**Pedestal rock breaker boom**

**Who needs it, and why**
- Builders of crusher stations for quarries. Oversize rock blocks the grid over the hopper, and people now climb in to clear it.
- The product is a jointed boom on a fixed pedestal that carries a hydraulic hammer, with a power unit on the floor beside it.
- About 40 a year, built to order. Middle price: a buyer compares it with a used excavator, but pays for uptime.

**Work to be done**
- The grid lies 1.5 m below the pedestal's top. Break rock on it with the tool upright from 3.2 to 5.5 m from the pedestal's axis, and rake out to 7 m with the tool slanted.
- Free jams 3.5 m below the pedestal's top, 5 m out, tool upright. The boom passes over a hopper wall that stands 1.0 m above the pedestal's top, 2.2 m from the axis.
- Swing 80 degrees each way.
- Strike with 1,800 J, 400 to 800 times a minute. Press on the rock with 20 kN, and push sideways with 4 kN at 5.5 m.
- Carry a later hammer that is 160 kg heavier.

**Site**
- Foundation: 12 anchors M36 on a 1,340 mm circle. The pedestal's top is 4.8 m above it.
- Supply: 380 V three-phase, for a 37 kW motor.
- Power unit within 2.3 x 1.4 x 1.8 m.
- Outdoors, in rock dust and rain.
- The site crane lifts 4 t.

**Safety and service**
- A burst hose or a power cut must not drop the boom.
- If the remote control fails, the boom can be parked by hand. Its end stops still protect it.
- Two fitters change a worn tool without taking the hammer off.

**Maker**
- A heavy steel fabricator with its own machine shop. Its cutting table takes plates up to 3 m, and its mill takes work up to 600 mm high.

**Design reasoning**

**What the grid asks of the boom**

1. **Three links of 4.2, 2.3 and 2.0 m.** Boom, arm and hammer put an upright tool anywhere from 2.9 to 6.4 m out at grid level, and a slanted one 7.9 m out. My estimate of the weight moment at full stretch is 111 kN m. A hammer 160 kg heavier adds 160 x 9.81 x 8.2 = 13, so I size for 124 kN m. Pressing with 20 kN at 5.5 m makes 110 kN m.

2. **A bent boom.** For the deep jam the line between the boom's end pins slopes up to 4 degrees down. A straight box would then pass the hopper wall about 0.7 m above the pedestal's top, and hit it. The bent underside passes at about 1.26 m.

**Swinging it**

3. **A slewing ring, not swing cylinders.** A cylinder on a crank keeps only cos 80° = 17% of its leverage at the ends of the swing. A ring with internal teeth keeps all of it. Raking needs 4 x 5.5 = 22 kN m. A 63 cm³ motor at 150 bar gives 150 N m; through 42.25:1 and 58/12 teeth that is 30.7 kN m, and I count on 25 after friction. The drive has its own taper bearings and a spring-applied brake. The ring's inner circle of 30 M20 screws sees 4 x 124 / (30 x 0.664) = 25 kN each, far below a preload of about 150 kN (75% of their proof load).

4. **Two lines of defence at the ends.** Switches cut the drive at 90 degrees through solenoids that also act when the hand lever is held. Polyurethane buffers stand at 100 degrees. If a switch sticks, a buffer takes the boom's 3.2 kJ plus 149 kN x 48 mm of drive push: 10.3 kJ of its 11. A hammer 160 kg heavier adds 160 x (8.2 x 0.314)² / 2 = 0.5 kJ at 18 degrees a second, and brings the sum to about 11, the buffer's limit. So the slew spool has a stop screw for each way, which holds the swing to 16 degrees a second with that hammer: 3.7 x (16 / 18)² = 2.9 kJ, plus 149 kN x 47 mm, makes 9.9. Both sums rest on estimated masses, so the buffer's margin isn't shown until the links are weighed; if they are heavier, the screws must be set slower.

**Pedestal and turret, cut up to suit the mill**

5. **A 1,070 mm column with a 12.7 mm wall.** Stress is only 11 MPa (124 kN m over 11.0 million mm³). The size buys stiffness: the column's lean lowers the tool by about 4 mm at full stretch. Each anchor sees 4 x 124 / (12 x 1.34) = 31 kN.

6. **Ring seats faced on low weldments.** The pedestal's head is 526 mm high and the turret's foot 597 mm, so both pass the mill, which takes 600, with their heavy welds already made. The turret's foot has only 3 mm to spare: it is to be measured first, and its stubs trimmed if it stands higher. The head then goes on the column, and the turret's cheeks are spliced on 270 mm above its disc.

**Lifting, reaching and tilting**

7. **Two lift cylinders beside the box** (bore 101.6, rod 70, stroke 880). A single one would have to end under the box; over the same 95 degrees its pins would close to 1.33 m, too short for that stroke with these end fittings. At full stretch the pair gives 2 x 162 kN x 0.58 m = 188 kN m against 124. Pressing down, their pull gives 95 kN m at 5.5 m, and the hammer's 355 kg percussion cell adds 19: 114 against 110, before the other weights help.

8. **A wider arm cylinder** (bore 114.3). It raises the arm by pulling, which needs about 33 kN m by my mass estimate. It gives 47 at full stretch; the lift cylinders' bore would give 31.

9. **A linkage for the hammer.** With the hammer folded right in, a rod pinned straight to its bracket would have a lever of 37 mm. Side links and a bridge link keep it at 147 mm. The 88.9 mm cylinder pushes with 18 to 48 kN m and pulls with 59% of that; holding the hammer level takes about 9.

**Boxes built for raking**

10. **Closed boxes in S355**, 12.7 mm flanges on 9.5 mm webs. If the lift cylinders' whole 241 kN m at 250 bar reached the knee, it would make about 90 MPa there, against a yield of 355. The fatigue of the welds under blows and raking still has to be worked out before release. The boom is longer than the cutting table, so its plates are spliced; the longest is 2.9 m flat, against the table's 3. Web and flange splices are staggered, and each splice has a backing strip or bar because nobody can weld inside. The knee boss runs through both webs in one piece, so no weld crosses the lift cylinders' moment.

11. **38 mm fork plates at the boom's tip**, welded to webs and flanges. Raking twists the fork; I estimate up to 60 kN m, still to be tested.

12. **Hardened 42CrMo4 pins in bronze bushes**, with dust seals at both ends of each bore. Keepers, welded flags or cross bolts stop the pins from turning.

**Oil and its lines**

13. **A counterbalance valve on every cylinder port**, eight in all, with no hose between valve and load.

14. **A hose loop instead of a rotary union.** The swing is limited, so a loop of over 2.4 m between turret and top plate serves. It tightens from about 350 mm at the switches to 320 at the buffers, and by my estimate to 280 if a buffer is crushed by 48 mm, 14 degrees further. A common four-spiral DN25 hose bears only 340 and could burst, so supply and return are compact hoses for 280 bar, rated for a bend of 200. Steel pipes take the turns that are too tight for hose.

15. **Motor above the tank.** Beside it, the unit would be 0.99 + 0.45 = 1.44 m wide. A 71 cm³ pump gives 105 L/min; at 180 bar that is 32 kW of oil power from the 37 kW motor. The tank holds about 420 L.

**Making**
- Plates: laser, plasma or flame by thickness. At 40 a year nothing pays for dies or castings. Curved flanges are rolled.
- Most bosses: turned, welded in, then bored in line with a portable bar, since boom and arm don't fit the mill.
- Bosses in plasma- or flame-cut holes: a loose spigot and a shoulder, as such holes are rough.
- Cylinders: honed tube, chromed C45 rods, ductile iron pistons and glands.
- Bought: slewing ring, slew drive, percussion cell, valves, filters, motor-pump set, cabinet, seals and hoses.

**Assembly and service**
- Pedestal, ring base and ring go up first, then the turret with its valves. Boom, lift cylinders, arm, hammer and links follow, with their pipes already on; the power unit and the hoses between the links come last.
- Three plugged holes in the turret disc pass over every inner ring screw as it slews.
- The tool's two retaining pins are driven out forwards, with a drift through holes in the housing's back.
- A pump greases the boom's foot, one of the arm pivot's two bushes, both arm cylinder eyes and the upper tilt eye. The other points are greased by hand: a trade-off for fewer lines on moving links.

**Check against the brief**
- Upright reach 3.2 to 5.5 m: met, 2.9 to 6.4. Raking to 7 m: met, 7.9.
- Jam at 3.5 m depth over the wall: met, with about 0.26 m over the wall.
- Swing 80 degrees each way: met, 90 under power.
- Blow of 1,800 J at 400 to 800 a minute: met by the bought cell's rating, but for the top rate. At 800 the piston takes 14.1 cm² x 9 cm x 800 = 102 L/min of the pump's 105, before leakage; the pump's real output has to be measured against that.
- Press 20 kN: met at 5.5 m. Sideways 4 kN: the drive gives 25 / 5.5 = 4.5; the fork plates are to be tested.
- Heavier hammer: lifting met on estimated masses, with 188 kN m against 124 at the boom, and 47 against 33 + 7 = 40 at the arm (160 kg at 4.3 m). If a slew switch sticks at full speed, it uses up the buffer's whole rating, so the slew spool's stop screws are set to 16 degrees a second when that hammer is fitted. The setting is to be tested by timing the middle 80 degrees of a full swing, clear of its start and stop: they must take at least 5 s, instead of 4.4.
- Anchors, pedestal height and supply: met, 12 M36 on 1,340 mm with 31 kN each against a proof load of 490; 4.8 m; 380 V for a 37 kW motor.
- Power unit: met, 2.0 x 1.23 x 1.57 m.
- 4 t crane: heaviest lift, the pedestal with its ring base but not yet its platform, estimated at 3.2 t; to be weighed.
- Burst hose, power cut: provided for; to be tested.
- Parking by hand lever: missed. The levers, and the lift cylinders' eyes at both ends, which are greased by hand, stay over 4.8 m up, where a fitter can fall: the pedestal needs a ladder and a railed platform. Its height and outline have to be worked out so that the boom, its cylinders and the hose loop swing clear of the railing, and nobody at the levers stands in the turret's way. This platform is still missing from the model that follows, which isn't released until it is in. Parking by lever, with the end stops at work, is then still to be tested.
- Tool change: to be tested. Dust and rain: seals and paint; to be tested.
- Price: not costed; it has to be, and compared with a used excavator's.
- Weak spots: the hose loop depends on its compact hoses; a common DN25 hose fitted as a spare can burst at the buffers, so both need a tag that names their type, which isn't in the model yet. The arm cylinder's bushes see 257 kN / (70 x 64) = 57 MPa at 250 bar, and depend on grease; the bronze's wear at that load is still to be worked out. The machine's mass, about 7.4 t, is reckoned with rough densities, and the lifting sums rest on estimates too: the links are to be weighed.

design.py (build123d, millimetres) builds the pieces and their assembly, and ends with product, the parts list, where each made piece names the folder of its shop programs. Part 1 of 6:

FILE: design.py
"""Pedestal rock breaker boom: column, slewing turret, bent boom, arm, linkage and hammer, with its hydraulic power unit.

Each link is drawn in its own side view: X along the link, Y toward its back, Z across the machine (the near side is -Z).
"""

import math
from functools import cache
from types import SimpleNamespace

from build123d import *


# Axes
DECK, PEDESTAL_TURN = 4800, -2  # top of the pedestal, and its angle to the boom
FOOT_HEIGHT, BOOM_L, ARM_L = 950, 4200, 2300
BOOM_ANGLE, ARM_ANGLE, TILT_ANGLE = 10.7, -95, -18  # each to the link before
SLEW_SWING = 100  # each way from the pedestal's middle
SLEW_RANGE, BOOM_RANGE, ARM_RANGE, TILT_RANGE = (PEDESTAL_TURN - SLEW_SWING, PEDESTAL_TURN + SLEW_SWING), (-46, 49), (-48, 62), (-80, 55)
LIFT_PIN = (380, -460)  # on the turret, from the boom's foot
KNEE_PIN, RAM_PIN = (1780, 790), (2400, 950)  # on the boom
TAIL_PIN, TILT_PIN, LINK_PIN = (-540, 228), (335, 520), (1975, 15)  # on the arm
BRACKET_PIN = (0, 370)  # on the hammer's bracket
SIDE_LINK_L, BRIDGE_L = 480, 410

# Plate
T3, T5, T6, T8, T10, T13, T16, T19, T25, T32, T38, T51, T76, T152 = 2.66, 4.76, 6.35, 7.94, 9.53, 12.7, 15.88, 19.05, 25.4, 31.75, 38.1, 50.8, 76.2, 152.4
WELD_PLAY = 0.3  # round a boss in a laser-cut hole
TORCH_PLAY, SHOULDER, WELD_PREP = 3, 6, 6  # in a plasma- or flame-cut hole a boss has a loose spigot and lies on its shoulder; a mandrel holds each pair in line for welding
# Butt seams to ISO 9692-1. In the closed boxes: a V on a backing strip, its root gap set by the plates' corners, which touch. In open plate: a double V, back-gouged
BEVEL, ROOT_GAP, ROOT_LAND, ROOT_NIB, STRIP_W, STRIP_T = 30, 1.5, 1.5, 35, 40, T6
EDGE_BREAK = 0.5  # ground at 45 degrees off the free cut edges of the large plates before they are painted, where small ones are tumbled
FACING, PILOT_PLAY = 4, 0.4  # milled off both faces of each ring joint after welding, which stay bare of paint; the rim that is left is the ring's pilot

# Threads: pitch, clearance hole, hexagon across flats, height of a hexagon head and of a nut, socket head and its key
THREAD = {8: (1.25, 9, 13, 5.3, 6.8, 13, 6), 10: (1.5, 11, 16, 6.4, 8.4, 16, 8), 12: (1.75, 13, 18, 7.5, 10.8, 18, 10), 16: (2, 17.5, 24, 10, 14.8, 24, 14), 20: (2.5, 22, 30, 12.5, 18, 30, 17),
          30: (2, 33, 46, 18.7, 25.6, 45, 22), 36: (2, 39, 55, 22.5, 31, 54, 27)}
CLEAR = {d: row[1] for d, row in THREAD.items()}
DRILL_POINT = 118
WASHER_D, WASHER_T = 37, 3  # ISO 7089 M20, hardened to 300 HV
PORT, PORT_PITCH, PORT_DEPTH, PORT_STUD, PORT_FLAT = 22, 1.5, 16, 12, 42  # ISO 9974-1 oil ports, M22 x 1.5: the stud's own ring seals on the flat face
NIPPLE, NIPPLE_PITCH, NIPPLE_STUD, NIPPLE_DEPTH = 10, 1, 5.5, 8  # DIN 71412 grease nipples, M10 x 1

# Pedestal
COLUMN_D, COLUMN_T, COURSES = 1070, T13, 4
FOOT_D, FOOT_BORE, FOOT_T = 1480, 900, T38
ANCHORS, ANCHOR_PCD, ANCHOR_HOLE, ANCHOR_D = 12, 1340, 48, 36  # foundation: 12 anchors M36
GUSSET_W, GUSSET_H, GUSSET_NOSE, GUSSET_T, TOP_GUSSETS = 195, 400, 25, T16, 8
INNER_GUSSETS = 16  # in the column, under the bolts of the ring base
TOP_SIDE, TOP_T, SLING_HOLE, SLING_AT = 1600, T32, 40, 740  # a deck in two halves round the crown
# Crown, its short shell and the inner gussets are a weldment of their own, 526 high, which is faced and tapped on the mill before it goes on the column
CROWN_D, CROWN_BORE, CROWN_T, CROWN_SHELL_H = 1100, 640, T76 - FACING, 450
CROWN_CLEAR = 40  # its threads begin this far down, which gives the base bolts a grip of 3.5 diameters
COURSE_H = (DECK - FOOT_T - CROWN_SHELL_H - CROWN_T) / COURSES

# Ring base and slewing ring; heights from the top of the pedestal
BASE_D, BASE_BORE, BASE_T, BASE_BOLTS, BASE_PCD, BASE_SEAT_D = 876, 700, T32 - FACING, 32, 806, 880
DRUM_D, DRUM_T, DRUM_H = 750, T16, 140
SEAT_D, SEAT_BORE, SEAT_T = 780, 604, T38 - FACING
STOP_AT, STOP_W, STOP_ROOT, STOP_T = 195, 100, 160, T152  # the slew stop hangs inside the ring, and meets a buffer at each end
# A buffer gives 9.1 kN/mm: 27 mm takes the boom's 3.2 kJ at full reach and speed, and 48 mm (10.3 kJ) if the drive pushes on with 149 kN
BUFFER_D, BUFFER_L, BUFFER_DOWN, BUFFER_STUD, BUFFER_BORE = 160, 125, 110, 24, 24
ANVIL_R, ANVIL_T, ANVIL_LAND, ANVIL_RELIEF = (BASE_BORE - WELD_PLAY) / 2, T152, 12, (22, 25)  # they stand on an anvil, welded in between the base flange and a lobe of the ring's seat
SWITCH_D, SWITCH_PITCH, SWITCH_AT, SWITCH_GAP, SWITCH_TOP, SWITCH_LEAD = 18, 1, 245, 4, 40, 10  # a switch finds the lobe SWITCH_LEAD degrees before each buffer
RING_D, RING_H, RING_STEP, RING_GAP = 880, 80, 10, 2
RING_BOLTS, OUTER_PCD, INNER_PCD, RING_THREAD, HEAD_ROOM = 30, 836, 664, 31, (33, 18)
RACE_NIPPLES, GEAR_NIPPLES_AT, GEAR_NIPPLE_TURN = 3, 297, 56
ACCESS_D, ACCESS_AT, ACCESS_TURNS = 70, 318, (-45, 45, 180)  # as the turret slews, these holes pass over every inner screw and every tooth
BALL_PCD, BALL_D, BALLS, SKIRT_W, SKIRT_H = 750, 30, 60, 9, 6
MODULE, RING_TEETH, PINION_TEETH, SHIFT, ADDENDUM, BACKLASH, PINION_H = 10, 58, 12, 0.5, 0.9, 0.35, 74  # contact ratio 1.35
SEAT_TOP = BASE_T + DRUM_H + SEAT_T
DRIVE_X = MODULE * (RING_TEETH - PINION_TEETH) / 2
ANVIL_FACE = STOP_W / 2 + BUFFER_L  # from the stop's centre line, as it touches a buffer
SWITCH_TURN = math.degrees(math.asin((ANVIL_FACE + ANVIL_LAND) / SWITCH_AT)) + SWITCH_LEAD  # from the stop

# Turret
DISC_D, DISC_T, DISC_SEAT_BORE = 950, T51 - FACING, 720
DISC_UNDER = SEAT_TOP + RING_STEP + RING_H
DISC_TOP = DISC_UNDER + DISC_T
STOP_NECK, STOP_L = DISC_UNDER - FACING - SEAT_TOP, DISC_UNDER - FACING - SEAT_TOP + BUFFER_DOWN + BUFFER_D / 2
SOLE = DISC_TOP - FOOT_HEIGHT  # the disc's top in the turret's side view
CHEEK_Y, CHEEK_T, CHEEK_R, CHEEK_TOE, CHEEK_HEEL = 272, T32, 125, 360, -335
CHEEK_THROAT, CHEEK_SHOULDER, CHEEK_HIP = (335, -350, -30), (-150, 60, 50), (CHEEK_HEEL, -60, 0)
CHEEK_EYE, CHEEK_EYE_D, CHEEK_SLOT, CHEEK_SLOT_SIZE = (-155, 45), 40, (-225, -85), (90, 40)
GROMMET_D, GROMMET_LIP = 60, 5
RIB_X, RIB_W, RIB_H, RIB_NOSE, RIB_T = 135, 135, 550, 30, T19
STUB_H = 270  # cheeks and ribs are spliced this far over the disc, and ground flush: the disc is faced with all its welds made, 597 high with the stop
APRON_FOOT, APRON_LEAN, APRON_H, APRON_T, APRON_NOTCH = 250, 18, 430, T16, (220, 110)
SHELF_TOP, SHELF_X, SHELF_W, SHELF_T, SHELF_ARM_H = 840, 600, 170, T13, 60
DRIVE_SEAT_D, DRIVE_SPIGOT, DRIVE_SEAT_H, DRIVE_BOLTS, DRIVE_PCD = 320, 220, 60, 12, 274

# Slew drive, from its flange upward
DRIVE_FLANGE_D, DRIVE_FLANGE_T, DRIVE_NOSE, GEAR_D, GEAR_FROM, BRAKE_FROM, MOTOR_FROM, MOTOR_H = 310, 22, 55, 230, 110, 250, 340, 125
SHAFT_D, BEARING_D, BEARING_H, BEARINGS_AT, OIL_SEAL_H = 90, 140, 32, (-38, 60), 12  # taper roller bearings 32018
SUN_D, PLANET_D, PLANET_H, PLANET_PIN, CARRIER_T, STAGES_AT = 36, 81, 40, 30, 14, (130, 192)
STAGE_RATIO = 2 + 2 * PLANET_D / SUN_D
BRAKE_D, BRAKE_BORE, BRAKE_DISCS, BRAKE_DISC_T, BRAKE_PACK, BRAKE_PISTON_H = 190, 130, 6, 2.5, 265, 24
BRAKE_SPRINGS_AT = BRAKE_PACK + (2 * BRAKE_DISCS + 1) * BRAKE_DISC_T + BRAKE_PISTON_H
MOTOR_PORTS = [Plane((110, 0, MOTOR_FROM + z), x_dir=(0, 1, 0), z_dir=(1, 0, 0)) for z in (42, 90)]
MOTOR_DRAIN = Plane((0, 0, MOTOR_FROM + MOTOR_H))

# Pins, bushes and their bosses
PIN_PLAY, SEAL_ROOM, SEAL_W, SHIM_T, SIDE_PLAY = 0.12, 6, 5, 0.76, 1  # the shims are picked to suit the welded fork
# Boom, arm and turret are too large for the mill's table: after welding, a portable boring bar cuts each pair of bosses in line
PRESS, BUSH_CLOSE, SEAL_PRESS = 0.09, 0.08, 0.25  # a bush's bore closes by BUSH_CLOSE when it is pressed in
BUSH = {80: (95, 80), 70: (82, 64), 60: (72, 64)}  # pin: seat and length
GREASE_AT, GROOVE_W, GROOVE_DEPTH, FEED_DEPTH = 16, 6, 1.5, 0.8  # from the face of a boss; the grease ways of a bush
BOSS = {80: (146, 88.9), 60: (114, 63.5)}  # pin: outside, and bore between the bushes
PAD_D, PAD_T, PAD_SPIGOT = 200, T19, 140
KEEPER_L, KEEPER_W, KEEPER_T, KEEPER_LEVEL, KEEPER_SCREWS, PIN_TAIL, SLOT_R = 146, 42, T13, 30, 116, 12, 0.762
SLOT_PLAY = (0.4, 3)  # the near keeper locates its pin; the far slot takes up the width of the welded fork
KEEPER_SPOTS = [(KEEPER_LEVEL + KEEPER_W / 2 + 4, y * KEEPER_SCREWS / 2) for y in (-1, 1)]
LUG_R, LUG_T, LUG_BOSS_D, LUG_BOSS_L = 80, T25, 108, 38
FLAG_R, FLAG_NOSE, FLAG_REACH, FLAG_T, FLAG_SPIGOT, FLAG_PIN_L = 48, 22, 95, T13, 40, 160
LIFT_FLAG, RAM_FLAG, TAIL_FLAG, TILT_FLAG = -140, 168, -50, 188  # the way each flag points
COLLAR_D, COLLAR_L, LINK_BOSS_L, CROSS_AT = 100, 30, 56, 15  # the cross bolt lies CROSS_AT from the outer face
EYE_W = T76
LUG_FACE = EYE_W / 2 + SIDE_PLAY + LUG_BOSS_L  # outer faces of a pair of lugs, from the middle of the eye
LIFT_Y = CHEEK_Y + CHEEK_T - LUG_FACE

# Boom: the round corners (x, y, radius) of its side plates; a negative radius is hollow
BOOM_W, BOOM_SIDE_Y, WEB_T, FLANGE_T = 300, 140, T10, T13
FOOT_ROUND, UNDER_KNEE, TIP_ROUND, OVER_KNEE = (0, 0, 102), (1874, -794, -1300), (BOOM_L, 0, 102), (1770, 118, 890)
SIDE_SPLICE, BOTTOM_SPLICE, TOP_SPLICE, WRAP_END = 2260, 2400, 2600, 40  # plates spliced to suit the cutting table
BOTTOM_END, TOP_END, END_PLATE_AT = 3860, 3900, 3845
WEEP_D, WEEP_TURN = 10, -120  # the box is welded shut, but for a hole under its foot that vents and drains it
BAFFLES_AT, BAFFLE_T, BAFFLE_GAP, BAFFLE_CORNER = (1150, 2440, 3150), T8, 12, 30
BACKING, BACKING_T, BACKING_L, BACKING_FROM = 25.4, 3, 1300, (130, 2340)
SPLICE_BAR_W, SPLICE_BAR_L = 50.8, 400
FLARE_Y, FLARE_L, FLARE_NOSE, FLARE_CONE = 215, 560, 12, 25  # the foot widens toward the cheeks
FORK_T, FORK_R, FORK_TAIL, FORK_LAND = T38, 110, 3600, 24  # the fork plates are sized for raking with the slew
KNEE_BOSS_D, KNEE_CROSS = 127, 166
KNEE_TURN = 128  # the cross bolts lie square to the cylinders' push, where they weaken the pin least
KNEE_FACE = LIFT_Y - EYE_W / 2 - SIDE_PLAY
RAM_LUG_TAIL, RAM_LUG_TOE = (1900, 1030), 2480
SLING_LUG, SLING_LUG_R, SLING_LUG_W = (1850, 1085), 48, 150

# Arm
ARM_W, ARM_SIDE_Y, LINK_W = 220, 100, 270
ARM_HEEL, ARM_TIP, ARM_CREST, ARM_NAPE, ARM_BACK = (10, 140, 250), (ARM_L, 0, 72), (-120, 340, 105), (-325, 275, 105), (-270, 205, 150)
NAPE_SEAM, HEEL_SEAM, TIP_SEAM, TIP_WRAP_T = -240, 200, 2270, T8
ARM_BAFFLES_AT = (450, 1150)
EAR_CORNERS, TILT_LUG_TAIL, TILT_LUG_TOE = [(-312, 22, 0), (-200, 200, 0), (-345, 410, 0)], (-100, 470), 450

# Linkage and bracket
LINK_Y = LINK_W / 2 + SIDE_PLAY
SIDE_LINK_W, SIDE_LINK_T, BAR_INSET = 70, T25, 2
BRIDGE_W, BRIDGE_T, BRIDGE_Y, BRIDGE_WEB, BRIDGE_EYE_AT, BRIDGE_EYE_D = 84, T25, 62, (75, 320), 135, 24
BRACKET_T, BRACKET_R, BRACKET_DIP, BRACKET_FOOT = T25, 76, (-335, 185, -300), (-65, 400)
MOUNT_AT, MOUNT_T, MOUNT_W, MOUNT_L, MOUNT_OFF, MOUNT_R = 165, T25, 440, 500, -10, 35
MOUNT_BOLTS = [(x, MOUNT_OFF + 84 * (k - 2.5)) for x in (-190, 190) for k in range(6)]  # hammer flange, 12 x M20

# Hammer: distances along its axis, from the bracket's pins
HAMMER_OFF, ROOM, ROOM_BACK, WALL_T, HOUSING_END = 175, 119, 190, T16, 1420
HOUSING_TOP = MOUNT_AT + 2 * MOUNT_T
BULGE, WAIST = (860, 130 - ROOM_BACK, 130), (1090, -ROOM - 146, -146)
WINDOWS, WINDOW_W, SLOTS, SLOT_W, SLOT_Y = [(390, 130), (620, 150)], 130, [(510, 110), (740, 150)], 40, -110
VENT_D, VENT_AT = 20, 335
RIM_AT, RIM_SIDE, RIM_R, WEAR_W, WEAR_T, NOSE_HOLE = 1300, 320, 40, 230, T13, 110
CELL, CELL_CORNER, BACK_HEAD_AT, BLOCK_AT, FRONT_HEAD_AT, CELL_END, DAMPER_SKIRT = 210, 16, 260, 480, 930, 1380, 60
TIE_AT, TIE_D, TIE_END, TIE_NUT, TIE_NUT_H = 70, 30, 1040, 46, 34
PISTON_D, LAND_D, PISTON_L, LAND_FROM, LAND_TO, TIMING_W, POWER_STROKE, GAS_D, GAS_FROM = 85, 95, 560, 190, 350, 60, 90, 130, 300
STRIKE_AT, TOOL_D, TOOL_L, TOOL_CONE, TOOL_TIP, TOOL_TRAVEL = 1010, 85, 965, 140, 18, 50
OVERRUN, DAMPER_SQUEEZE, DRIFT_HOLE = 15, 7, 20  # the piston meets the tool OVERRUN before its own stop
STEM_D, STEM_L, THRUST_L, FLAT_RELIEF = 66, 70, 50, 10  # the tool's shoulder seats on the thrust ring with the pins FLAT_RELIEF clear
PASTE_AT, PASTE_HOLE, GALLERY_Y, SEAL_CARRIER_D = 1190, 40, -82, 140  # nipple for chisel paste, and its hole in the housing
RETAINER_D, RETAINER_AT, RETAINER_L, TOOL_LEVEL, PLUG_D, PLUG_L = 36, 1250, 230, 30, 40, 23.7
TOOL_BUSH_D, TOOL_BUSH_L, TOOL_BUSHES_AT, TOOL_PLAY = 115, 90, (1065, 1290), 0.5
SPOOL_AT, SPOOL_BLOCK, ACCUMULATOR_AT, ACCUMULATOR_D, ACCUMULATOR_H = 615, (150, 50, 200), 792, 150, 70
SPOOL_D, SPOOL_STEM, SPOOL_STROKE, SPOOL_WAYS, HAMMER_PORT_X = 22, 14, 26, (590, 620, 650), 32  # ways of supply, upper chamber and return
PISTON_STROKE = POWER_STROKE + OVERRUN
RETAINER_X = TOOL_LEVEL + 0.3 + RETAINER_D / 2
TOOL_AT = STRIKE_AT - OVERRUN + TOOL_TRAVEL  # the tool's head, as it hangs on the retaining pins
TOOL_FLAT = (RETAINER_AT - TOOL_AT, RETAINER_AT - TOOL_AT + TOOL_TRAVEL + FLAT_RELIEF)  # each end runs out in the pin's radius
HAMMER_PORTS = [Plane((side * HAMMER_PORT_X, -CELL / 2 - SPOOL_BLOCK[1], z), z_dir=(0, -1, 0)) for side, z in zip((-1, 1), SPOOL_WAYS[::2])]

# Cylinders: three bores on two sizes of rod
LARGE = SimpleNamespace(bore=101.6, tube=120.65, rod=69.85, head=146, pin=70, eye=68, neck=100, neck_w=84, bolt=36, washer=66, recess=70)
WIDE = SimpleNamespace(**vars(LARGE) | {"bore": 114.3, "tube": 133.35, "head": 159})  # the arm is raised by its cylinder's pull
SMALL = SimpleNamespace(bore=88.9, tube=107.95, rod=57.15, head=133, pin=60, eye=57, neck=90, neck_w=72, bolt=30, washer=56, recess=60)
LIFT = SimpleNamespace(size=LARGE, closed=1525, stroke=880, pipe=630, cap_pipe=0)
CROWD = SimpleNamespace(size=WIDE, closed=1540, stroke=965, pipe=630, cap_pipe=0)
TILT = SimpleNamespace(size=SMALL, closed=1345, stroke=735, pipe=390, cap_pipe=270)
CAP_L, CAP_SPIGOT, CAP_RECESS, CAP_PORT = 70, 10, 60, 32  # the recess takes the head of the piston's bolt
ROOT_FACE, CAP_BEVEL, DOWEL_D, DOWEL_L, DOWEL_HOLE = 1.5, 14, 25, 6, 7  # grooves for full-penetration welds, and the dowel that centres each eye
HEAD_L, HEAD_RECESS, HEAD_PORT, FLAT_DEPTH = 117, 12, 34, 3
HEAD_RELIEF, HEAD_CONE, HEAD_LEAD, BARREL_TRUE = 3, 6, (1, 4), (1, 15)  # the piston seal passes the port untouched, and a cone leads it into the barrel
GLAND_SPIGOT, GLAND_FLANGE, GLAND_NOSE, GLAND_SCREWS, GLAND_THREAD = 60, 25, 15, 8, 24
GLAND_L = GLAND_SPIGOT + GLAND_FLANGE + GLAND_NOSE
RAM_PISTON_L, PISTON_NOSE, PISTON_WEB, ROD_GRIND, HONE = 60, 45, 45, 0.06, 0.06
# A bolt on a hardened washer clamps each piston to its rod: M36 x 2 at 400 kN (2200 Nm) against a pull of 206 kN at 320 bar, M30 x 2 at 240 kN (1100 Nm) against 117
PISTON_BOLT_L, PISTON_WASHER_T, ROD_CLEAR, ROD_THREAD = 130, 5, 30, 85  # the rod's thread begins ROD_CLEAR down, which leaves the bolt 80 to stretch
CUP_AT, CUP_DEPTH, CUP_W, WIPER_DEPTH, WIPER_W, CORD, CORD_DEPTH, CORD_AT = 62, 7.5, 10, 5, 7, 3.5, 2.8, 22  # seal grooves to ISO 5597 and ISO 6195
BAND_W, BAND_T, BANDS_AT, RING_SEAL_W, RING_SEAL_T = 12, 1.55, (6, 42), 8, 7.5
CORD_W, SOCKET_CORD_AT, ROD_LEAD = 4.8, 56, (0.45, 3)  # an O-ring in the piston's socket seals it to the rod
BACKUP_T = 1.4  # a back-up ring on the air side of each gland's O-ring, in a groove to ISO 3601-2
SQUEEZE = 0.12  # a seal's lip is drawn this share of its height into what it runs on
WORK_BAR, RELIEF_BAR = 200, 250
CUP_SEAT = Pos(0, 0, CUP_AT + CUP_W) * Rot(180, 0, 0)

# Pipes, fittings and hoses
PIPE_D, HAMMER_PIPE_D, PIPE_T, PIPE_BEND, PIPE_PITCH, PIPE_EDGE = 22.225, 25.4, 2.5, 75, 40, 134
CLAMP_PAD_T, CLAMP_H, CLAMP_W = T19, 18, 36
PIPE_RISE = CLAMP_PAD_T + CLAMP_H
PIPE_TO, JOG_FROM, JOG_TO, KNEE_CHORD, KNEE_PIPE_PAST = 4010, 3500, 3740, 9, 70
REAR_CLAMP, FRONT_CLAMPS = 730, (2770, 3380)
ARM_PIPE_FROM, ARM_PIPE_L, ARM_PIPE_Y, ARM_CLAMPS = 860, 560, 75, (980, 1320)
STOP_VALVE_L, STOP_VALVE_W = 70, 56
FITTING_AF, FITTING_BORE, SOCKET, ELBOW_RISE = 30, 15, 20, 26
BANJO_D, BANJO_H, BANJO_AF = 38, 46, 27
HOSE_D, GREASE_LINE_D, SIGNAL_D, MAINS_D, CONTROL_D, LEAD_D = 25, 7, 7, 26, 14, 10
# ISO 9974-1 ports with their unions, hoses and pipes: DN16 to cylinders and drains, DN25 for supply, return and hammer, DN6 load sense, and the pump's inlet
SERVICE = SimpleNamespace(d=PORT, pitch=PORT_PITCH, depth=PORT_DEPTH, stud=PORT_STUD, bore=FITTING_BORE, af=FITTING_AF, length=70, hose=HOSE_D, pipe=PIPE_D, nut=36, body=28, rise=ELBOW_RISE, cone=26, seat=25, swivel=32)
MAIN = SimpleNamespace(d=33, pitch=2, depth=21, stud=18, bore=23, af=41, length=90, hose=38, pipe=HAMMER_PIPE_D, nut=41, body=36, rise=34, cone=36, seat=28, swivel=46)
PILOT = SimpleNamespace(d=14, pitch=1.5, depth=12, stud=11, bore=6, af=19, length=68, hose=14, cone=16, seat=22, swivel=19)
CONE_THREAD = 12  # ISO 8434-1 adaptors: a hose's swivel nut runs on the thread "cone", which ends at "seat"
INLET = SimpleNamespace(d=48, pitch=2, depth=22, stud=18, bore=38, af=65, length=45)
WRAP_AT, WRAP_H, WRAP_D, WRAP_PITCH = 1360, 110, 96, 32
# The boom's pipes on each side, from the edge inward; their ends are staggered at the foot and fanned out at the tip, which leaves room for a spanner
TILT_LINE = SimpleNamespace(size=SERVICE, y=PIPE_EDGE, start=650, jog=70)
HAMMER_LINE = SimpleNamespace(size=MAIN, y=PIPE_EDGE - PIPE_PITCH, start=565, jog=50)
ARM_LINE = SimpleNamespace(size=SERVICE, y=PIPE_EDGE - 2 * PIPE_PITCH, start=650, jog=0)
# Clamps: the place and size of each way, and the screws
TRIPLE = SimpleNamespace(ways=[(-PIPE_PITCH, PIPE_D), (0, HAMMER_PIPE_D), (PIPE_PITCH, PIPE_D)], screws=(-PIPE_PITCH / 2, PIPE_PITCH / 2), length=112, h=CLAMP_H, gap=0.4)
TWIN = SimpleNamespace(ways=[(-PIPE_PITCH / 2, HAMMER_PIPE_D), (PIPE_PITCH / 2, PIPE_D)], screws=(0,), length=72, h=CLAMP_H, gap=0.4)
SINGLE = SimpleNamespace(ways=[(0, HAMMER_PIPE_D)], screws=TRIPLE.screws, length=65, h=CLAMP_H, gap=0.4)
BUNDLE = SimpleNamespace(ways=[(-112, CONTROL_D), (-58, MAIN.hose), (12, MAIN.hose), (58, HOSE_D), (110, PILOT.hose)], screws=(-90, 88), length=250, h=27, gap=0)
FEED = SimpleNamespace(ways=[(-PIPE_PITCH / 2, HAMMER_PIPE_D), (PIPE_PITCH / 2, HAMMER_PIPE_D)], screws=(0,), length=TWIN.length, h=BUNDLE.h, gap=TWIN.gap)
# The supply lines: a loop of 2.4 m from a high arm to the top plate, a turn toward its edge, a saddle over it, and two clamps on the column, all laid wider than the hoses' least bend
HOSE_BEND = 380  # the compact DN25 hoses, for 280 bar, bear 200, and so does the DN16 drain hose
ARM_CLAMP_Y, DECK_CLAMP, LOOP_X, SADDLE_TURN, SADDLE_RUN = 680, (-60, 620), 580, 50, 170
SADDLE_R, SADDLE_W, SADDLE_T, SADDLE_TAIL, COLUMN_CLAMPS, COLUMN_CLAMP_TURN = 340, 270, T6, 260, (2200, 1200), 121
FEED_Y, FEED_END, FEED_TURN, SLEW_PIPE_Y = 410, -30, -170, 255  # on the turret steel pipes take the tight turns, to the supply hoses and to the slew motor

# Valves and grease pump
SECTIONS, SECTION_W, VALVE_L, VALVE_H, VALVE_END, VALVE_FOOT_T, COIL_L, LEVER_L = 5, 56, 110, 110, 45, 13, 62, 120
VALVE_HALF = SECTIONS * SECTION_W / 2 + VALVE_END
VALVE_SCREWS = [(x, y) for x in (-35, 35) for y in (-VALVE_HALF - 18, VALVE_HALF + 18)]
SECTION_YS = [SECTION_W * (k - (SECTIONS - 1) / 2) for k in range(SECTIONS)]
COIL_SIDE = SECTION_YS[-1] + SECTION_W / 2 - 3
CUT_OFFS, CUT_OFF_D, CUT_OFF_H = [(x, SECTION_YS[-1], VALVE_H) for x in (-26, 26)], 36, 62  # each unloads the load sense of one way of the slew section
SPOOL_STOPS = [Plane((VALVE_L / 2 + COIL_L, SECTION_YS[-1], z), z_dir=(1, 0, 0)) for z in (50, 90)]  # screws that limit the slew spool's stroke each way: 16 degrees a second with a hammer 160 kg heavier
CONTROL_ENTRY = Plane((VALVE_L / 2 + 22, -COIL_SIDE, 46), z_dir=(0, -1, 0))
TOP_PORTS = [(Plane((side * x, y, VALVE_H)), size) for y, x, size in zip(SECTION_YS[1:-1], (26, 32, 26), (SERVICE, MAIN, SERVICE)) for side in (-1, 1)]
FRONT_PORTS = [Plane((-VALVE_L / 2, y, z), x_dir=(0, y, 0), z_dir=(-1, 0, 0)) for y in (SECTION_YS[0], SECTION_YS[-1]) for z in (34, 82)]
END_PORTS, SENSE_PORT = [Plane((x, VALVE_HALF, 74), z_dir=(0, 1, 0)) for x in (-32, 32)], Plane((0, VALVE_HALF, 32), z_dir=(0, 1, 0))
MANIFOLD_X, MANIFOLD_SIZE, MANIFOLD_SCREWS, MANIFOLD_LEVELS = -70, (60, 190, 100), [(48, -70), (48, 70)], (25, 75)  # it shares the lift lines between the two cylinders
MANIFOLD_OUTLETS = [Plane((-MANIFOLD_SIZE[0] / 2, y, MANIFOLD_LEVELS[abs(y) < 50]), z_dir=(-1, 0, 0)) for y in (-70, -26, 26, 70)]
MANIFOLD_INLETS = [Plane((0, -MANIFOLD_SIZE[1] / 2, z), z_dir=(0, -1, 0)) for z in MANIFOLD_LEVELS]
HOLDING_W, HOLDING_NOSE, HOLDING_NECK, CARTRIDGE_AT = 44, 70, 6, 37  # a counterbalance valve sits on each cylinder port
HOLDING_OUTLET = Plane((HOLDING_NOSE, 0, ELBOW_RISE), x_dir=(0, 0, -1), z_dir=(1, 0, 0))
HOLDING_TAPS = [Plane((HOLDING_NOSE, y, BANJO_H + 7), z_dir=(1, 0, 0)) for y in (-13, 13)]  # its own line's pressure, and its pilot from the other line
# The valve on a lift cylinder's cap faces inward, and a banjo turns its hose into the plane of the swing, where it bends on 125 or more; SAE 100R19 DN16 bears 100
LIFT_VALVE_TURN, LIFT_BANJO_TURN = 110, 60
GREASE_PUMP_AT, GREASE_PUMP_SIZE, GREASE_PLATE_T = (10, -185), (170, 150, 75), 8
GREASE_SCREWS = [(x, y) for x in (-70, 70) for y in (-100, -230)]
DIVIDER_AT, DIVIDER_Y, DIVIDER_SIZE, DIVIDER_SCREWS = 445, 85, (40, 120, 30), (-48, 48)

UNIT_AT, FRAME_L, FRAME_W, FRAME_H, TUBE, TUBE_T = (-3150, 5750), 1500, 1000, 1300, 50.8, 3
POST_X, POST_Y = (FRAME_L - TUBE) / 2, (FRAME_W - TUBE) / 2
TANK_FROM, TANK_L, TANK_W, TANK_H, TANK_T, TANK_R, LID_T = -40, 730, 990, 600, T5, 10, T13
TANK_X, LID_TOP = TANK_FROM + TANK_L / 2, TUBE + TANK_H + LID_T
COVER_D, COVER_T, COVER_RING_T, COVER_HOLE, COVER_PCD, COVER_SCREWS, GASKET_T, GASKET_SET = 410, T8, T19, 320, 368, 12, 3, 2.5
GAUGE_X, GAUGE_ZS, GAUGE_T, GAUGE_HOLE = -305, (400, 527), 18, 16  # from the middle and the floor of the tank; level gauge with 127 between its bolts
RETURN_AT, RETURN_HOLE, RETURN_PCD, FILTER_AT, FILLER_AT = (240, -380), 112, 150, (-90, -340), (-265, -400)  # on the lid
FILTER_HEAD, PRESSURE_SLANT = 90, 190  # the pump's pipe runs aslant to the pressure filter, clear of the return filter's element
SENSOR_AT, CASE_AT, DRAIN_AT, RELIEF_AT, DIP_L = (-260, 400), (0, 445), (315, -150), (FILTER_AT[0] - FILTER_HEAD / 2 - ELBOW_RISE, FILTER_AT[1]), 380  # on the lid
OUTLET_AT, OUTLET_D, OUTLET_L = (290, 28), 38, T19  # the tank's drain, just over its floor
MOTOR_AT, MOTOR_PLATE, MOTOR_PLATE_T, MOTOR_FEET, MOTOR_FOOT_T, SHAFT_HEIGHT = (-57, 70), (910, 440), T19, (286, 356), 28, 225  # IEC 225S
MOTOR_D, MOTOR_BACK, MOTOR_FRONT, BELL_D, BELL_L, PUMP_L = 430, -365, 292, 450, 190, 240
PUMP_X, EARTH_AT = MOTOR_FRONT + BELL_L + PUMP_L - 60, (-460, -170)  # from the middle of the motor's feet
PUMP_PORT, SUCTION_PORT = Plane((PUMP_X, -85, SHAFT_HEIGHT), z_dir=(0, -1, 0)), Plane((PUMP_X, 110, SHAFT_HEIGHT), z_dir=(0, 1, 0))
CASE_PORT, REGULATOR_PORT = Plane((PUMP_X - 125, 0, SHAFT_HEIGHT + 112)), Plane((PUMP_X + 45, 0, SHAFT_HEIGHT + 125), z_dir=(1, 0, 0))
SUCTION_D, SUCTION_T, SUCTION_BEND, SUCTION_DIP, SUCTION_SOCKET, STANDPIPE_UP, SLEEVE_L, SLEEVE_GAP = 50.8, 2.5, 127, 520, 14, 40, 70, 6
SUCTION_AT = (MOTOR_AT[0] + PUMP_X - TANK_X, 400)
COOLER_AT, COOLER_SIZE, COOLER_SCREWS = (-340, 375), (340, 110, 420), [(-130, -80), (130, -80)]
CABINET_SIZE, CABINET_Z, CABINET_BOLT_ZS, CABINET_LUG_T, CABINET_PAD = (300, 860, 900), 340, (420, 1160), 5, 36
LAMPS_AT, ISOLATOR_AT, BUTTONS_AT, STOP_BUTTON_AT = [(-45, -80), (45, -80)], (0, -170), [(0, -280), (90, -280)], (-90, -280)  # from the middle of the door's top edge
MAINS_WAY, CONTROL_WAY = (Plane((-140, y, CABINET_Z), z_dir=(0, 0, -1)) for y in (100, -300))  # where the cables leave the cabinet
MOTOR_WAY, FAN_WAY, EARTH_WAY, SENSOR_WAY = (Plane((0, y, z), z_dir=(1, 0, 0)) for y, z in ((-280, 980), (0, 480), (-100, 770), (380, 900)))
ROOF_L, ROOF_X, ROOF_T, EAVE, EAVE_R, EAVE_LIP, RIDGE = 2000, -115, T3, (588, -46), 22, 6, (0, 125, 60)  # the eaves are rolled down, as the roof is longer than the brake
# The lifting eyes stand on the frame's ties and pass through the roof; a tube under the ridge takes the sling's inward pull, 11 kN with a lifting factor of 2
ROOF_EYE_AT, ROOF_EYE_R, ROOF_EYE_HOLE, ROOF_EYE_T, ROOF_EYE_FOOT, ROOF_SLOT_PLAY, RIDGE_TUBE_AT = 230, 40, 32, T19, 160, 2, 145

UP = (Align.CENTER, Align.CENTER, Align.MIN)
DOWN = (Align.CENTER, Align.CENTER, Align.MAX)
FLIP, TURN_OVER = Rot(180, 0, 0), Rot(0, 180, 0)
ACROSS = Rot(0, 90, 0)  # a plate or a round piece that faces along its link
ON_BACK = Plane((0, 0, 0), x_dir=(0, 0, 1), z_dir=(0, 1, 0)).location  # a piece that stands on its link's back


# Outlines: a belt, counter-clockwise round circles (x, y, radius); radius 0 is a corner, and a negative one is hollow

def run(a, b):
    """The two ends of the belt's straight from circle a to circle b."""
    dx, dy = b[0] - a[0], b[1] - a[1]
    heading = math.atan2(dy, dx) - math.asin((b[2] - a[2]) / math.hypot(dx, dy))
    out = Vector(math.sin(heading), -math.cos(heading))
    return Vector(a[:2]) + out * a[2], Vector(b[:2]) + out * b[2]


def grown(circles, t):
    return [(x, y, r + t) for x, y, r in circles]


def on_run(a, b, x, out=0):
    """The corner at x on the straight from a to b, or on a line further out."""
    p, q = run(*grown((a, b), out))
    return x, p.Y + (q.Y - p.Y) * (x - p.X) / (q.X - p.X), 0


def belt_edges(circles, closed):
    runs = [run(a, b) for a, b in zip(circles, circles[1:] + circles[:closed])]
    turns = zip(runs, runs[1:] + runs[:closed])
    return [Edge.make_line(*r) for r in runs] + [Edge.make_tangent_arc(q, q - p, s) for (p, q), (s, _) in turns if (s - q).length > 1e-6]


def belt(*circles):
    face = Face(Wire(belt_edges(list(circles), 1)))
    return face if face.normal_at().Z > 0 else -face


def strip(t, *circles):
    """The section of a plate, t thick, that lies on the outside of an open belt."""
    inner, outer = list(circles), grown(circles, t)
    ends = [Edge.make_line(run(*inner[:2])[0], run(*outer[:2])[0]), Edge.make_line(run(*inner[-2:])[1], run(*outer[-2:])[1])]
    face = Face(Wire(belt_edges(inner, 0) + belt_edges(outer, 0) + ends))
    return face if face.normal_at().Z > 0 else -face


def aim(a, b):
    """A side view's frame at a, with X toward b."""
    return Pos(a[0], a[1]) * Rot(0, 0, math.degrees(math.atan2(b[1] - a[1], b[0] - a[0])))


def along(a, b, x, out=0):
    """A frame on the straight from a to b, with X toward the link's far end."""
    return aim(on_run(a, b, x, out), on_run(a, b, x + 1, out))


def station(under, over, x):
    """A frame in the middle of a box between two straights, and the box's depth there."""
    low, high = along(*under, x), along(*over, x)
    lean = (low.orientation.Z + high.orientation.Z) / 2
    return Pos((low.position + high.position) / 2) * Rot(0, 0, lean), (high.position.Y - low.position.Y) * math.cos(math.radians(lean))


def square_station(under, over, x):
    """The same, midway between the two straights and square to the box's middle line."""
    middle = station(under, over, x)[0]
    low, high = (p.Y - p.X * (q.Y - p.Y) / (q.X - p.X) for p, q in ([Plane(middle).to_local_coords(end) for end in run(*straight)] for straight in (under, over)))
    return middle * Pos(0, (low + high) / 2), high - low


def seam(a, b, x):
    """The frame of a butt seam across the plate on the straight from a to b; Y points from its root out of the box."""
    return along(a, b, x) * Rot(0, 0, 180 * (a[0] < b[0]))


def flat_seam(y, z, out):
    """The same across a flat plate, with its root at z; it opens upward (out = 1) or downward."""
    return Plane((0, y, z), x_dir=(0, out, 0), z_dir=(1, 0, 0)).location


def polar(centre, r, angle):
    return centre[0] + r * math.cos(math.radians(angle)), centre[1] + r * math.sin(math.radians(angle))


def around(r, count, start=0):
    return [Rot(0, 0, start + 360 * k / count) * Pos(r, 0) for k in range(count)]


def gear_outline(teeth, tip, root, backlash, start=0):
    """Involute teeth of 20 degrees between two radii, with a tooth at the angle start."""
    pitch, slope = MODULE * teeth / 2, math.radians(20)
    base, involute = pitch * math.cos(slope), lambda a: math.tan(a) - a
    half = lambda r: math.degrees((MODULE * (math.pi / 2 + 2 * SHIFT * math.tan(slope)) - backlash) / (2 * pitch) + involute(slope) - involute(math.acos(min(base / r, 1))))
    radii = [root + (tip - root) * k / 5 for k in range(6)]
    flank = [(r, -half(r)) for r in radii] + [(r, half(r)) for r in reversed(radii)]
    return Face(Wire.make_polygon([polar((0, 0), r, start + 360 * k / teeth + a) for k in range(teeth) for r, a in flank]))


REAR_UNDER, FRONT_UNDER, FRONT_OVER, REAR_OVER = (FOOT_ROUND, UNDER_KNEE), (UNDER_KNEE, TIP_ROUND), (TIP_ROUND, OVER_KNEE), (OVER_KNEE, FOOT_ROUND)
BOOM_ROUNDS = [FOOT_ROUND, UNDER_KNEE, TIP_ROUND, OVER_KNEE]
ARM_INNER, ARM_OUTER, ARM_REAR = (ARM_HEEL, ARM_TIP), (ARM_TIP, ARM_CREST), (ARM_CREST, ARM_NAPE)
ARM_ROUNDS = [ARM_HEEL, ARM_TIP, ARM_CREST, ARM_NAPE, ARM_BACK]
REAR_BAFFLE = station(REAR_UNDER, REAR_OVER, BAFFLES_AT[0])
FRONT_BAFFLE, END_PLATE = station(FRONT_UNDER, FRONT_OVER, BAFFLES_AT[2]), square_station(FRONT_UNDER, FRONT_OVER, END_PLATE_AT)
LUG_DEPTH = round(station(FRONT_UNDER, FRONT_OVER, BAFFLES_AT[1])[1]) + BAFFLE_GAP
LUG_BAFFLE = along(*FRONT_OVER, BAFFLES_AT[1]) * Pos(0, BAFFLE_GAP - LUG_DEPTH / 2), LUG_DEPTH  # it bears on the top plate, under the toes of the cylinder's lugs
UPPER_BAFFLE, LOWER_BAFFLE = (station(ARM_INNER, ARM_OUTER, x) for x in ARM_BAFFLES_AT)
KNEE_CLAMP = Pos(OVER_KNEE[:2]) * Rot(0, 0, KNEE_CHORD) * Pos(0, OVER_KNEE[2] + FLANGE_T)
DIVIDER = along(*REAR_OVER, DIVIDER_AT, FLANGE_T) * Pos(0, 0, DIVIDER_Y) * ON_BACK
WRAP_BUTT, BOTTOM_BUTT, TOP_BUTT = seam(*REAR_OVER, WRAP_END), seam(*FRONT_UNDER, BOTTOM_SPLICE), seam(*FRONT_OVER, TOP_SPLICE)
NAPE_BUTT, HEEL_BUTT = seam(*ARM_REAR, NAPE_SEAM), seam(*ARM_INNER, HEEL_SEAM)
OVER_BUTT, UNDER_BUTT = flat_seam(0, 0, 1), flat_seam(0, FLANGE_T, -1)  # at the start of a flat flange
CHEEK_BUTTS, RIB_BUTTS = ([flat_seam(y, z, out) for out in (1, -1)] for y, z in ((SOLE + STUB_H, CHEEK_T / 2), (STUB_H, 0)))
WEEP_WAY = Plane(polar((0, 0), FOOT_ROUND[2] + FLANGE_T, WEEP_TURN), z_dir=polar((0, 0), 1, WEEP_TURN))


# Features that many pieces share

def tapped(d, depth, pitch=None):
    """A blind thread at each location, over its core hole."""
    pitch = pitch or THREAD[d][0]
    Hole(d / 2, depth)
    Hole((d - pitch) / 2, depth + 3 * pitch)


def lead_in(builder, size=1):
    """Chamfers the round edges of both end faces."""
    rims = builder.edges().filter_by(GeomType.CIRCLE).group_by(Axis.Z)
    chamfer(rims[0] + rims[-1], size)


def plate_rims(builder):
    """The edges of the lowest and the highest face."""
    levels = builder.edges().group_by(Axis.Z)
    return levels[0] + levels[-1]


def long_rims(builder, t):
    """The four edges that run along a rolled strip, t thick."""
    return [edge for edge in plate_rims(builder) if not math.isclose(edge.length, t, abs_tol=0.01)]


def break_edges(edges, size):
    """A size of 0 leaves the plate as it is cut."""
    if size:
        chamfer(edges, size)


def hexagon(across_flats, z0, z1, plane=Plane.XY):
    corners = [polar((0, 0), across_flats / math.sqrt(3), 60 * k) for k in range(6)]
    extrude(plane.offset(z0) * Face(Wire.make_polygon(corners)), amount=z1 - z0)


def round_bar(d, z0, z1, plane=Plane.XY, mode=Mode.ADD):
    extrude(Face(Wire.make_circle(d / 2, plane.offset(z0))), amount=z1 - z0, mode=mode)


def rounded_rectangle(w, h, r, at=(0, 0)):
    return belt(*((at[0] + x * (w / 2 - r), at[1] + y * (h / 2 - r), r) for x, y in ((1, -1), (1, 1), (-1, 1), (-1, -1))))


def notch(level, z0, z1, r):
    """A flat across a round piece at x = level, with round corners."""
    extrude(Plane.XZ * rounded_rectangle(2 * abs(level), abs(z1 - z0), r, (2 * level, (z0 + z1) / 2)), amount=2 * abs(level), both=True, mode=Mode.SUBTRACT)


def grease_way(plane, depth):
    """A nipple's thread, and the drilling on from it."""
    round_bar(NIPPLE, -NIPPLE_DEPTH, 1, plane, Mode.SUBTRACT)
    round_bar(6, -depth, 0, plane, Mode.SUBTRACT)


def weld_grooves(seams, bevel, width=0):
    """The V of each butt seam, and the root gap in a backed plate of that width; a bevel of 0 leaves the plate as it is cut."""
    mouth = T19 * math.tan(math.radians(bevel))
    for place in seams:
        if bevel:
            extrude(place * Face(Wire.make_polygon([(0, ROOT_LAND), (mouth, ROOT_LAND + T19), (-mouth, ROOT_LAND + T19)])), amount=DISC_D / 2, both=True, mode=Mode.SUBTRACT)
        if width:
            extrude(place * Face.make_rect(ROOT_GAP, 2 * T19), amount=width / 2 - ROOT_NIB, both=True, mode=Mode.SUBTRACT)


def make_ring(d, bore, length):
    with BuildPart() as ring:
        Cylinder(d / 2, length, align=UP)
        Hole(bore / 2)
    return ring.part


def make_plate(length, width, t, edge=0):
    with BuildPart() as plate:
        Box(length, width, t, align=UP)
        break_edges(plate_rims(plate), edge)
    return plate.part


def make_strip(t, width, *circles, seams=(), bevel=BEVEL, edge=0):
    with BuildPart() as plate:
        extrude(strip(t, *circles), amount=width / 2, both=True)
        break_edges(long_rims(plate, t), edge)
        weld_grooves(seams, bevel, width)
    return plate.part


def make_split_plate(whole, seams, keep, bevel):
    """The part of a plate above or below its butt seam."""
    with BuildPart() as plate:
        add(whole)
        split(bisect_by=Plane(seams[0].position, z_dir=(0, 1, 0)), keep=keep)
        weld_grooves(seams, bevel)
    return plate.part


def make_flange(width, straight, x0, x1, butt, bevel, edge):
    """A flat plate that covers a box's straight from its butt seam at x0 to x1."""
    with BuildPart() as flange:
        Box(width, math.dist(on_run(*straight, x0), on_run(*straight, x1)), FLANGE_T, align=(Align.CENTER, Align.MIN, Align.MIN))
        break_edges(plate_rims(flange).sort_by(Axis.Y)[2:], edge)  # all but its butt seam
        weld_grooves([butt], bevel, width)
    return flange.part


# Pedestal

def make_foot_plate(edge=EDGE_BREAK):
    with BuildPart() as plate:
        Cylinder(FOOT_D / 2, FOOT_T, align=UP)
        Hole(FOOT_BORE / 2)
        break_edges(plate_rims(plate), edge)
        with PolarLocations(ANCHOR_PCD / 2, ANCHORS, 180 / ANCHORS):
            Hole(ANCHOR_HOLE / 2)
    return plate.part


def make_column_shell(height=COURSE_H):
    with BuildPart() as shell:
        Cylinder(COLUMN_D / 2, height, align=UP)
        Hole(COLUMN_D / 2 - COLUMN_T)
        split(bisect_by=Plane.XZ, keep=Keep.BOTTOM)
    return shell.part


def make_crown_shell():
    return make_column_shell(CROWN_SHELL_H)


def make_gusset(w=GUSSET_W, h=GUSSET_H, nose=GUSSET_NOSE, t=GUSSET_T, edge=EDGE_BREAK):
    with BuildPart() as gusset:
        with BuildSketch():
            Polygon((0, 0), (w, 0), (w, nose), (nose, h), (0, h), align=None)
        extrude(amount=t / 2, both=True)
        break_edges([rim for rim in plate_rims(gusset) if min(rim.center().X, rim.center().Y) > edge], edge)  # all but its two welded sides
    return gusset.part


def make_top_gusset(edge=EDGE_BREAK):
    """It is notched round the crown's rim and its weld."""
    with BuildPart() as gusset:
        add(make_gusset(edge=edge))
        rim = (CROWN_D - COLUMN_D) / 2 + TORCH_PLAY
        extrude(rounded_rectangle(2 * rim, 2 * (CROWN_T + FACING - TOP_T + rim), 8), amount=GUSSET_T, both=True, mode=Mode.SUBTRACT)
    return gusset.part


def make_crown(edge=EDGE_BREAK):
    with BuildPart() as crown:
        Cylinder(CROWN_D / 2, CROWN_T + FACING, align=UP)
        Hole(CROWN_BORE / 2)
        round_bar(BASE_SEAT_D, CROWN_T, CROWN_T + FACING, mode=Mode.SUBTRACT)
        break_edges(plate_rims(crown), edge)
        with Locations((0, 0, CROWN_T - CROWN_CLEAR)), PolarLocations(BASE_PCD / 2, BASE_BOLTS, 180 / BASE_BOLTS):
            CounterSinkHole(20 / 2, CLEAR[20] / 2, counter_sink_angle=DRILL_POINT)
    return crown.part


def make_top_plate(edge=EDGE_BREAK):
    with BuildPart() as plate:
        Box(TOP_SIDE, TOP_SIDE, TOP_T, align=UP)
        with Locations((-TORCH_PLAY / 2, 0)):
            Hole((CROWN_D + TORCH_PLAY) / 2)  # it touches the crown in its middle
        with Locations((SLING_AT, 0)):
            Hole(SLING_HOLE / 2)
        split(bisect_by=Plane.YZ)
        break_edges(plate_rims(plate), edge)
    return plate.part


def make_hose_saddle(edge=EDGE_BREAK):
    """Its tail lies on the top plate, and it curves down beyond the edge."""
    with BuildPart() as saddle:
        add(make_strip(SADDLE_T, SADDLE_W, (SADDLE_R, -SADDLE_R - 30, 0), (0, -SADDLE_R, SADDLE_R), (-SADDLE_TAIL, 0, 0)))
        break_edges(saddle.edges().filter_by(lambda rim: rim.length > 2 * SADDLE_T), edge)
    return saddle.part

def make_bolted_ring(d, bore, t, pcd, count, hole, start=0, edge=0):
    with BuildPart() as ring:
        Cylinder(d / 2, t, align=UP)
        break_edges(plate_rims(ring), edge)
        if bore:
            Hole(bore / 2)
        with PolarLocations(pcd / 2, count, start):
            Hole(hole / 2)
    return ring.part


def make_base_flange(edge=EDGE_BREAK):
    return make_bolted_ring(BASE_D, BASE_BORE, BASE_T, BASE_PCD, BASE_BOLTS, CLEAR[20], 180 / BASE_BOLTS, edge)


def make_base_drum():
    with BuildPart() as drum:
        Cylinder(DRUM_D / 2, DRUM_H, align=UP)
        Hole(DRUM_D / 2 - DRUM_T)
        Box(DRUM_D, 0.4, DRUM_H, align=(Align.MIN, Align.CENTER, Align.MIN), mode=Mode.SUBTRACT)  # root gap of its seam
    return drum.part


def lobe(land=ANVIL_LAND):
    """The wedge between the planes on which the two buffers stand, less a land for the weld."""
    end = 180 - SLEW_SWING
    x, y, _ = (Rot(0, 0, end) * Pos(SEAT_BORE, -ANVIL_FACE - land)).position
    return belt(((ANVIL_FACE + land) / math.sin(math.radians(end)), 0, 0), (x, -y, 0), (SEAT_BORE, 0, 0), (x, y, 0))


def make_ring_seat():
    """The lobe in its bore carries the anvil, and trips the slew switches."""
    with BuildPart() as seat:
        add(make_bolted_ring(SEAT_D, 0, SEAT_T + FACING, INNER_PCD, RING_BOLTS, 20, 180 / RING_BOLTS))
        round_bar(BALL_PCD - RING_GAP, SEAT_T, SEAT_T + FACING, mode=Mode.SUBTRACT)
        with BuildSketch():
            Circle(SEAT_BORE / 2)
            add(lobe(), mode=Mode.SUBTRACT)
        extrude(amount=SEAT_T, mode=Mode.SUBTRACT)
    return seat.part


BUFFER_SEATS = [Rot(0, 0, side * (180 - SLEW_SWING)) * Pos(STOP_AT, -side * ANVIL_FACE, ANVIL_T + SEAT_T - BUFFER_DOWN) * Rot(-90 * side, 0, 0) for side in (-1, 1)]


def make_anvil():
    with BuildPart() as anvil:
        with BuildSketch():
            Circle(ANVIL_R)
            add(lobe(0), mode=Mode.INTERSECT)
        extrude(amount=ANVIL_T)
        with Locations((0, 0, ANVIL_T)), Locations(*(spot for spot in around(INNER_PCD / 2, RING_BOLTS, 180 / RING_BOLTS) if lobe().is_inside(spot.position))):
            Hole(ANVIL_RELIEF[0] / 2, ANVIL_RELIEF[1])  # room for the tap, and for the tips of the inner ring's screws
        with Locations(*BUFFER_SEATS):
            tapped(12, BUFFER_STUD + 4)
    return anvil.part


# Turret

ACCESS_SPOTS = [polar((0, 0), ACCESS_AT, turn) for turn in ACCESS_TURNS]
GEAR_NIPPLE_SPOTS = [polar((0, 0), GEAR_NIPPLES_AT, side * GEAR_NIPPLE_TURN) for side in (-1, 1)]
SWITCH_SPOTS = [polar((0, 0), SWITCH_AT, 180 - side * SWITCH_TURN) for side in (-1, 1)]


def make_turret_disc(edge=EDGE_BREAK):
    """z = 0 is the seat of the outer ring."""
    with BuildPart() as disc:
        round_bar(DISC_D, -FACING, DISC_T)
        break_edges(plate_rims(disc), edge)
        with BuildSketch():
            Circle(RING_D / 2)
            Circle(DISC_SEAT_BORE / 2, mode=Mode.SUBTRACT)
        extrude(amount=-FACING, mode=Mode.SUBTRACT)
        with Locations((DRIVE_X, 0)):
            Hole((DRIVE_SEAT_D + TORCH_PLAY) / 2 - SHOULDER)
        with Locations(*ACCESS_SPOTS):
            Hole(ACCESS_D / 2)
        with Locations(*SWITCH_SPOTS):
            Hole(SWITCH_D / 2)
        with Locations(FLIP), PolarLocations(OUTER_PCD / 2, RING_BOLTS, 180 / RING_BOLTS):
            tapped(20, RING_THREAD)
        with Locations((MANIFOLD_X, 0, DISC_T)), Locations(*MANIFOLD_SCREWS):
            tapped(10, 16)
        with Locations((0, 0, DISC_T)), Locations(*GEAR_NIPPLE_SPOTS):
            Hole(NIPPLE / 2, NIPPLE_DEPTH)
            Hole((NIPPLE - NIPPLE_PITCH) / 2)
    return disc.part


def make_slew_stop():
    """It widens toward its weld, at y = 0."""
    with BuildPart() as stop:
        with BuildSketch():
            Polygon((0, 0), (STOP_ROOT / 2, 0), (STOP_W / 2, STOP_NECK), (STOP_W / 2, STOP_L), (0, STOP_L), align=None)
            mirror(about=Plane.YZ)
        extrude(amount=STOP_T / 2, both=True)
    return stop.part


HOSE_ARM_FROM, HOSE_ARM_W = CHEEK_Y + CHEEK_T - ARM_CLAMP_Y, 42


def make_hose_arm(edge=EDGE_BREAK):
    """It reaches out from the far cheek and its rib; x = 0 is the middle of the hoses' clamp."""
    with BuildPart() as arm:
        with Locations((HOSE_ARM_FROM, 0)):
            Box(BUNDLE.length / 2 - HOSE_ARM_FROM, HOSE_ARM_W, CLAMP_PAD_T, align=(Align.MIN, Align.CENTER, Align.MIN))
        break_edges(plate_rims(arm), edge)
        with Locations(*((x, 0) for x in (*BUNDLE.screws, FEED_Y - ARM_CLAMP_Y))):
            Hole(8 / 2)
    return arm.part


def make_drive_seat():
    with BuildPart() as seat:
        Cylinder(DRIVE_SEAT_D / 2 - SHOULDER, DISC_T, align=UP)
        round_bar(DRIVE_SEAT_D, DISC_T, DRIVE_SEAT_H)
        Hole(DRIVE_SPIGOT / 2)
        lead_in(seat)
        with Locations((0, 0, DRIVE_SEAT_H)), PolarLocations(DRIVE_PCD / 2, DRIVE_BOLTS, 180 / DRIVE_BOLTS):
            Hole(16 / 2, 28)
            Hole((16 - THREAD[16][0]) / 2)
    return seat.part


def whole_cheek(edge):
    with BuildPart() as cheek:
        extrude(belt((CHEEK_HEEL, SOLE, 0), (CHEEK_TOE, SOLE, 0), (*LIFT_PIN, LUG_R), CHEEK_THROAT, (0, 0, CHEEK_R), CHEEK_SHOULDER, CHEEK_HIP), amount=CHEEK_T)
        with Locations(CHEEK_EYE):
            Hole(CHEEK_EYE_D / 2)
        with BuildSketch(), Locations(CHEEK_SLOT):
            SlotOverall(*CHEEK_SLOT_SIZE)
        extrude(amount=CHEEK_T, mode=Mode.SUBTRACT)
        break_edges(plate_rims(cheek).sort_by(Axis.Y)[2:], edge)  # all but its foot
        Hole((PAD_SPIGOT + TORCH_PLAY) / 2)
        with Locations(LIFT_PIN):
            Hole((LUG_BOSS_D + TORCH_PLAY) / 2)
        with Locations(polar(LIFT_PIN, FLAG_REACH, LIFT_FLAG)):
            Hole(16 / 2)
        with Locations(GREASE_PUMP_AT), Locations(*GREASE_SCREWS):
            Hole(10 / 2)
    return cheek.part


def make_cheek(bevel=BEVEL, edge=EDGE_BREAK):
    return make_split_plate(whole_cheek(edge), CHEEK_BUTTS, Keep.TOP, bevel)


def make_cheek_stub(bevel=BEVEL, edge=EDGE_BREAK):
    return make_split_plate(whole_cheek(edge), CHEEK_BUTTS, Keep.BOTTOM, bevel)


def make_lug(pin, flag, corners, seat=None, edge=0):
    """A lug round a pin's boss, with the thread for the pin's flag; its foot is cut to the link's back."""
    with BuildPart() as lug:
        extrude(belt((*pin, LUG_R), *corners), amount=LUG_T)
        break_edges(plate_rims(lug), edge)
        if seat:
            extrude(belt(*grown(seat, FLANGE_T)), amount=LUG_T, mode=Mode.SUBTRACT)
        with Locations(pin):
            Hole((LUG_BOSS_D + TORCH_PLAY) / 2)
        if flag is not None:
            with Locations(polar(pin, FLAG_REACH, flag)):
                Hole(16 / 2)
    return lug.part


def make_lift_lug():
    return make_lug(LIFT_PIN, None, [(APRON_FOOT + 20, SOLE + 150, 0), (APRON_FOOT + 20, SOLE, 0), (LIFT_PIN[0] + 50, SOLE, 0)])


def make_cheek_rib(bevel=BEVEL, edge=EDGE_BREAK):
    return make_split_plate(make_gusset(RIB_W, RIB_H, RIB_NOSE, RIB_T, edge), RIB_BUTTS, Keep.TOP, bevel)


def make_rib_stub(bevel=BEVEL, edge=EDGE_BREAK):
    return make_split_plate(make_gusset(RIB_W, RIB_H, RIB_NOSE, RIB_T, edge), RIB_BUTTS, Keep.BOTTOM, bevel)


def make_apron(edge=EDGE_BREAK):
    with BuildPart() as apron:
        Box(2 * CHEEK_Y, APRON_H, APRON_T, align=(Align.CENTER, Align.MIN, Align.MIN))
        extrude(rounded_rectangle(APRON_NOTCH[0], 2 * APRON_NOTCH[1], 30), amount=APRON_T, mode=Mode.SUBTRACT)  # way of the lift hoses
        break_edges([rim for rim in plate_rims(apron) if abs(rim.center().X) < CHEEK_Y / 2], edge)
    return apron.part


def make_shelf_arm(edge=EDGE_BREAK):
    return make_plate(SHELF_X + SHELF_W / 2 + CHEEK_HEEL, SHELF_ARM_H, SHELF_T, edge)


def make_shelf(edge=EDGE_BREAK):
    with BuildPart() as shelf:
        Box(SHELF_W, 2 * (CHEEK_Y + CHEEK_T - SHELF_T), SHELF_T, align=UP)
        break_edges(plate_rims(shelf), edge)
        with Locations(*VALVE_SCREWS):
            Hole(10 / 2)
    return shelf.part


# Bosses, bushes and pins

def make_pad_boss(t):
    """It passes through a plate t thick, and carries a main pin and its keeper; z = 0 is the plate's outer face."""
    with BuildPart() as boss:
        Cylinder(PAD_D / 2, PAD_T, align=UP)
        Cylinder(PAD_SPIGOT / 2, t, align=DOWN)
        Hole(80 / 2)
        lead_in(boss)
        with Locations(*KEEPER_SPOTS):
            Hole(12 / 2)
    return boss.part


def make_cheek_boss():
    return make_pad_boss(CHEEK_T)


def make_fork_boss():
    return make_pad_boss(FORK_T)


def make_collar(bore, length, spigot=0):
    """A boss for a pin, with the hole of a cross bolt."""
    with BuildPart() as collar:
        round_bar(COLLAR_D, spigot, length)
        if spigot:
            Cylinder(COLLAR_D / 2 - SHOULDER, spigot, align=UP)
        Hole(bore / 2)
        lead_in(collar)
        with Locations(Pos(0, 0, length - CROSS_AT) * ACROSS):
            Hole(CLEAR[12] / 2)
    return collar.part


def make_lug_boss(pin, t=LUG_T):
    """It passes through a lug t thick from the eye's side, z = 0; a fillet holds its head, and a groove weld its outer end."""
    with BuildPart() as boss:
        Cylinder(LUG_BOSS_D / 2, LUG_BOSS_L, align=UP)
        chamfer(boss.edges().sort_by(Axis.Z)[-1], WELD_PREP)
        Cylinder(LUG_BOSS_D / 2 + SHOULDER, LUG_BOSS_L - t, align=UP)
        Hole(pin / 2)
        rims = boss.edges().filter_by(GeomType.CIRCLE).group_by(Axis.Z)
        chamfer([*rims[0], rims[-1].sort_by(SortBy.RADIUS)[0]], 1)
    return boss.part
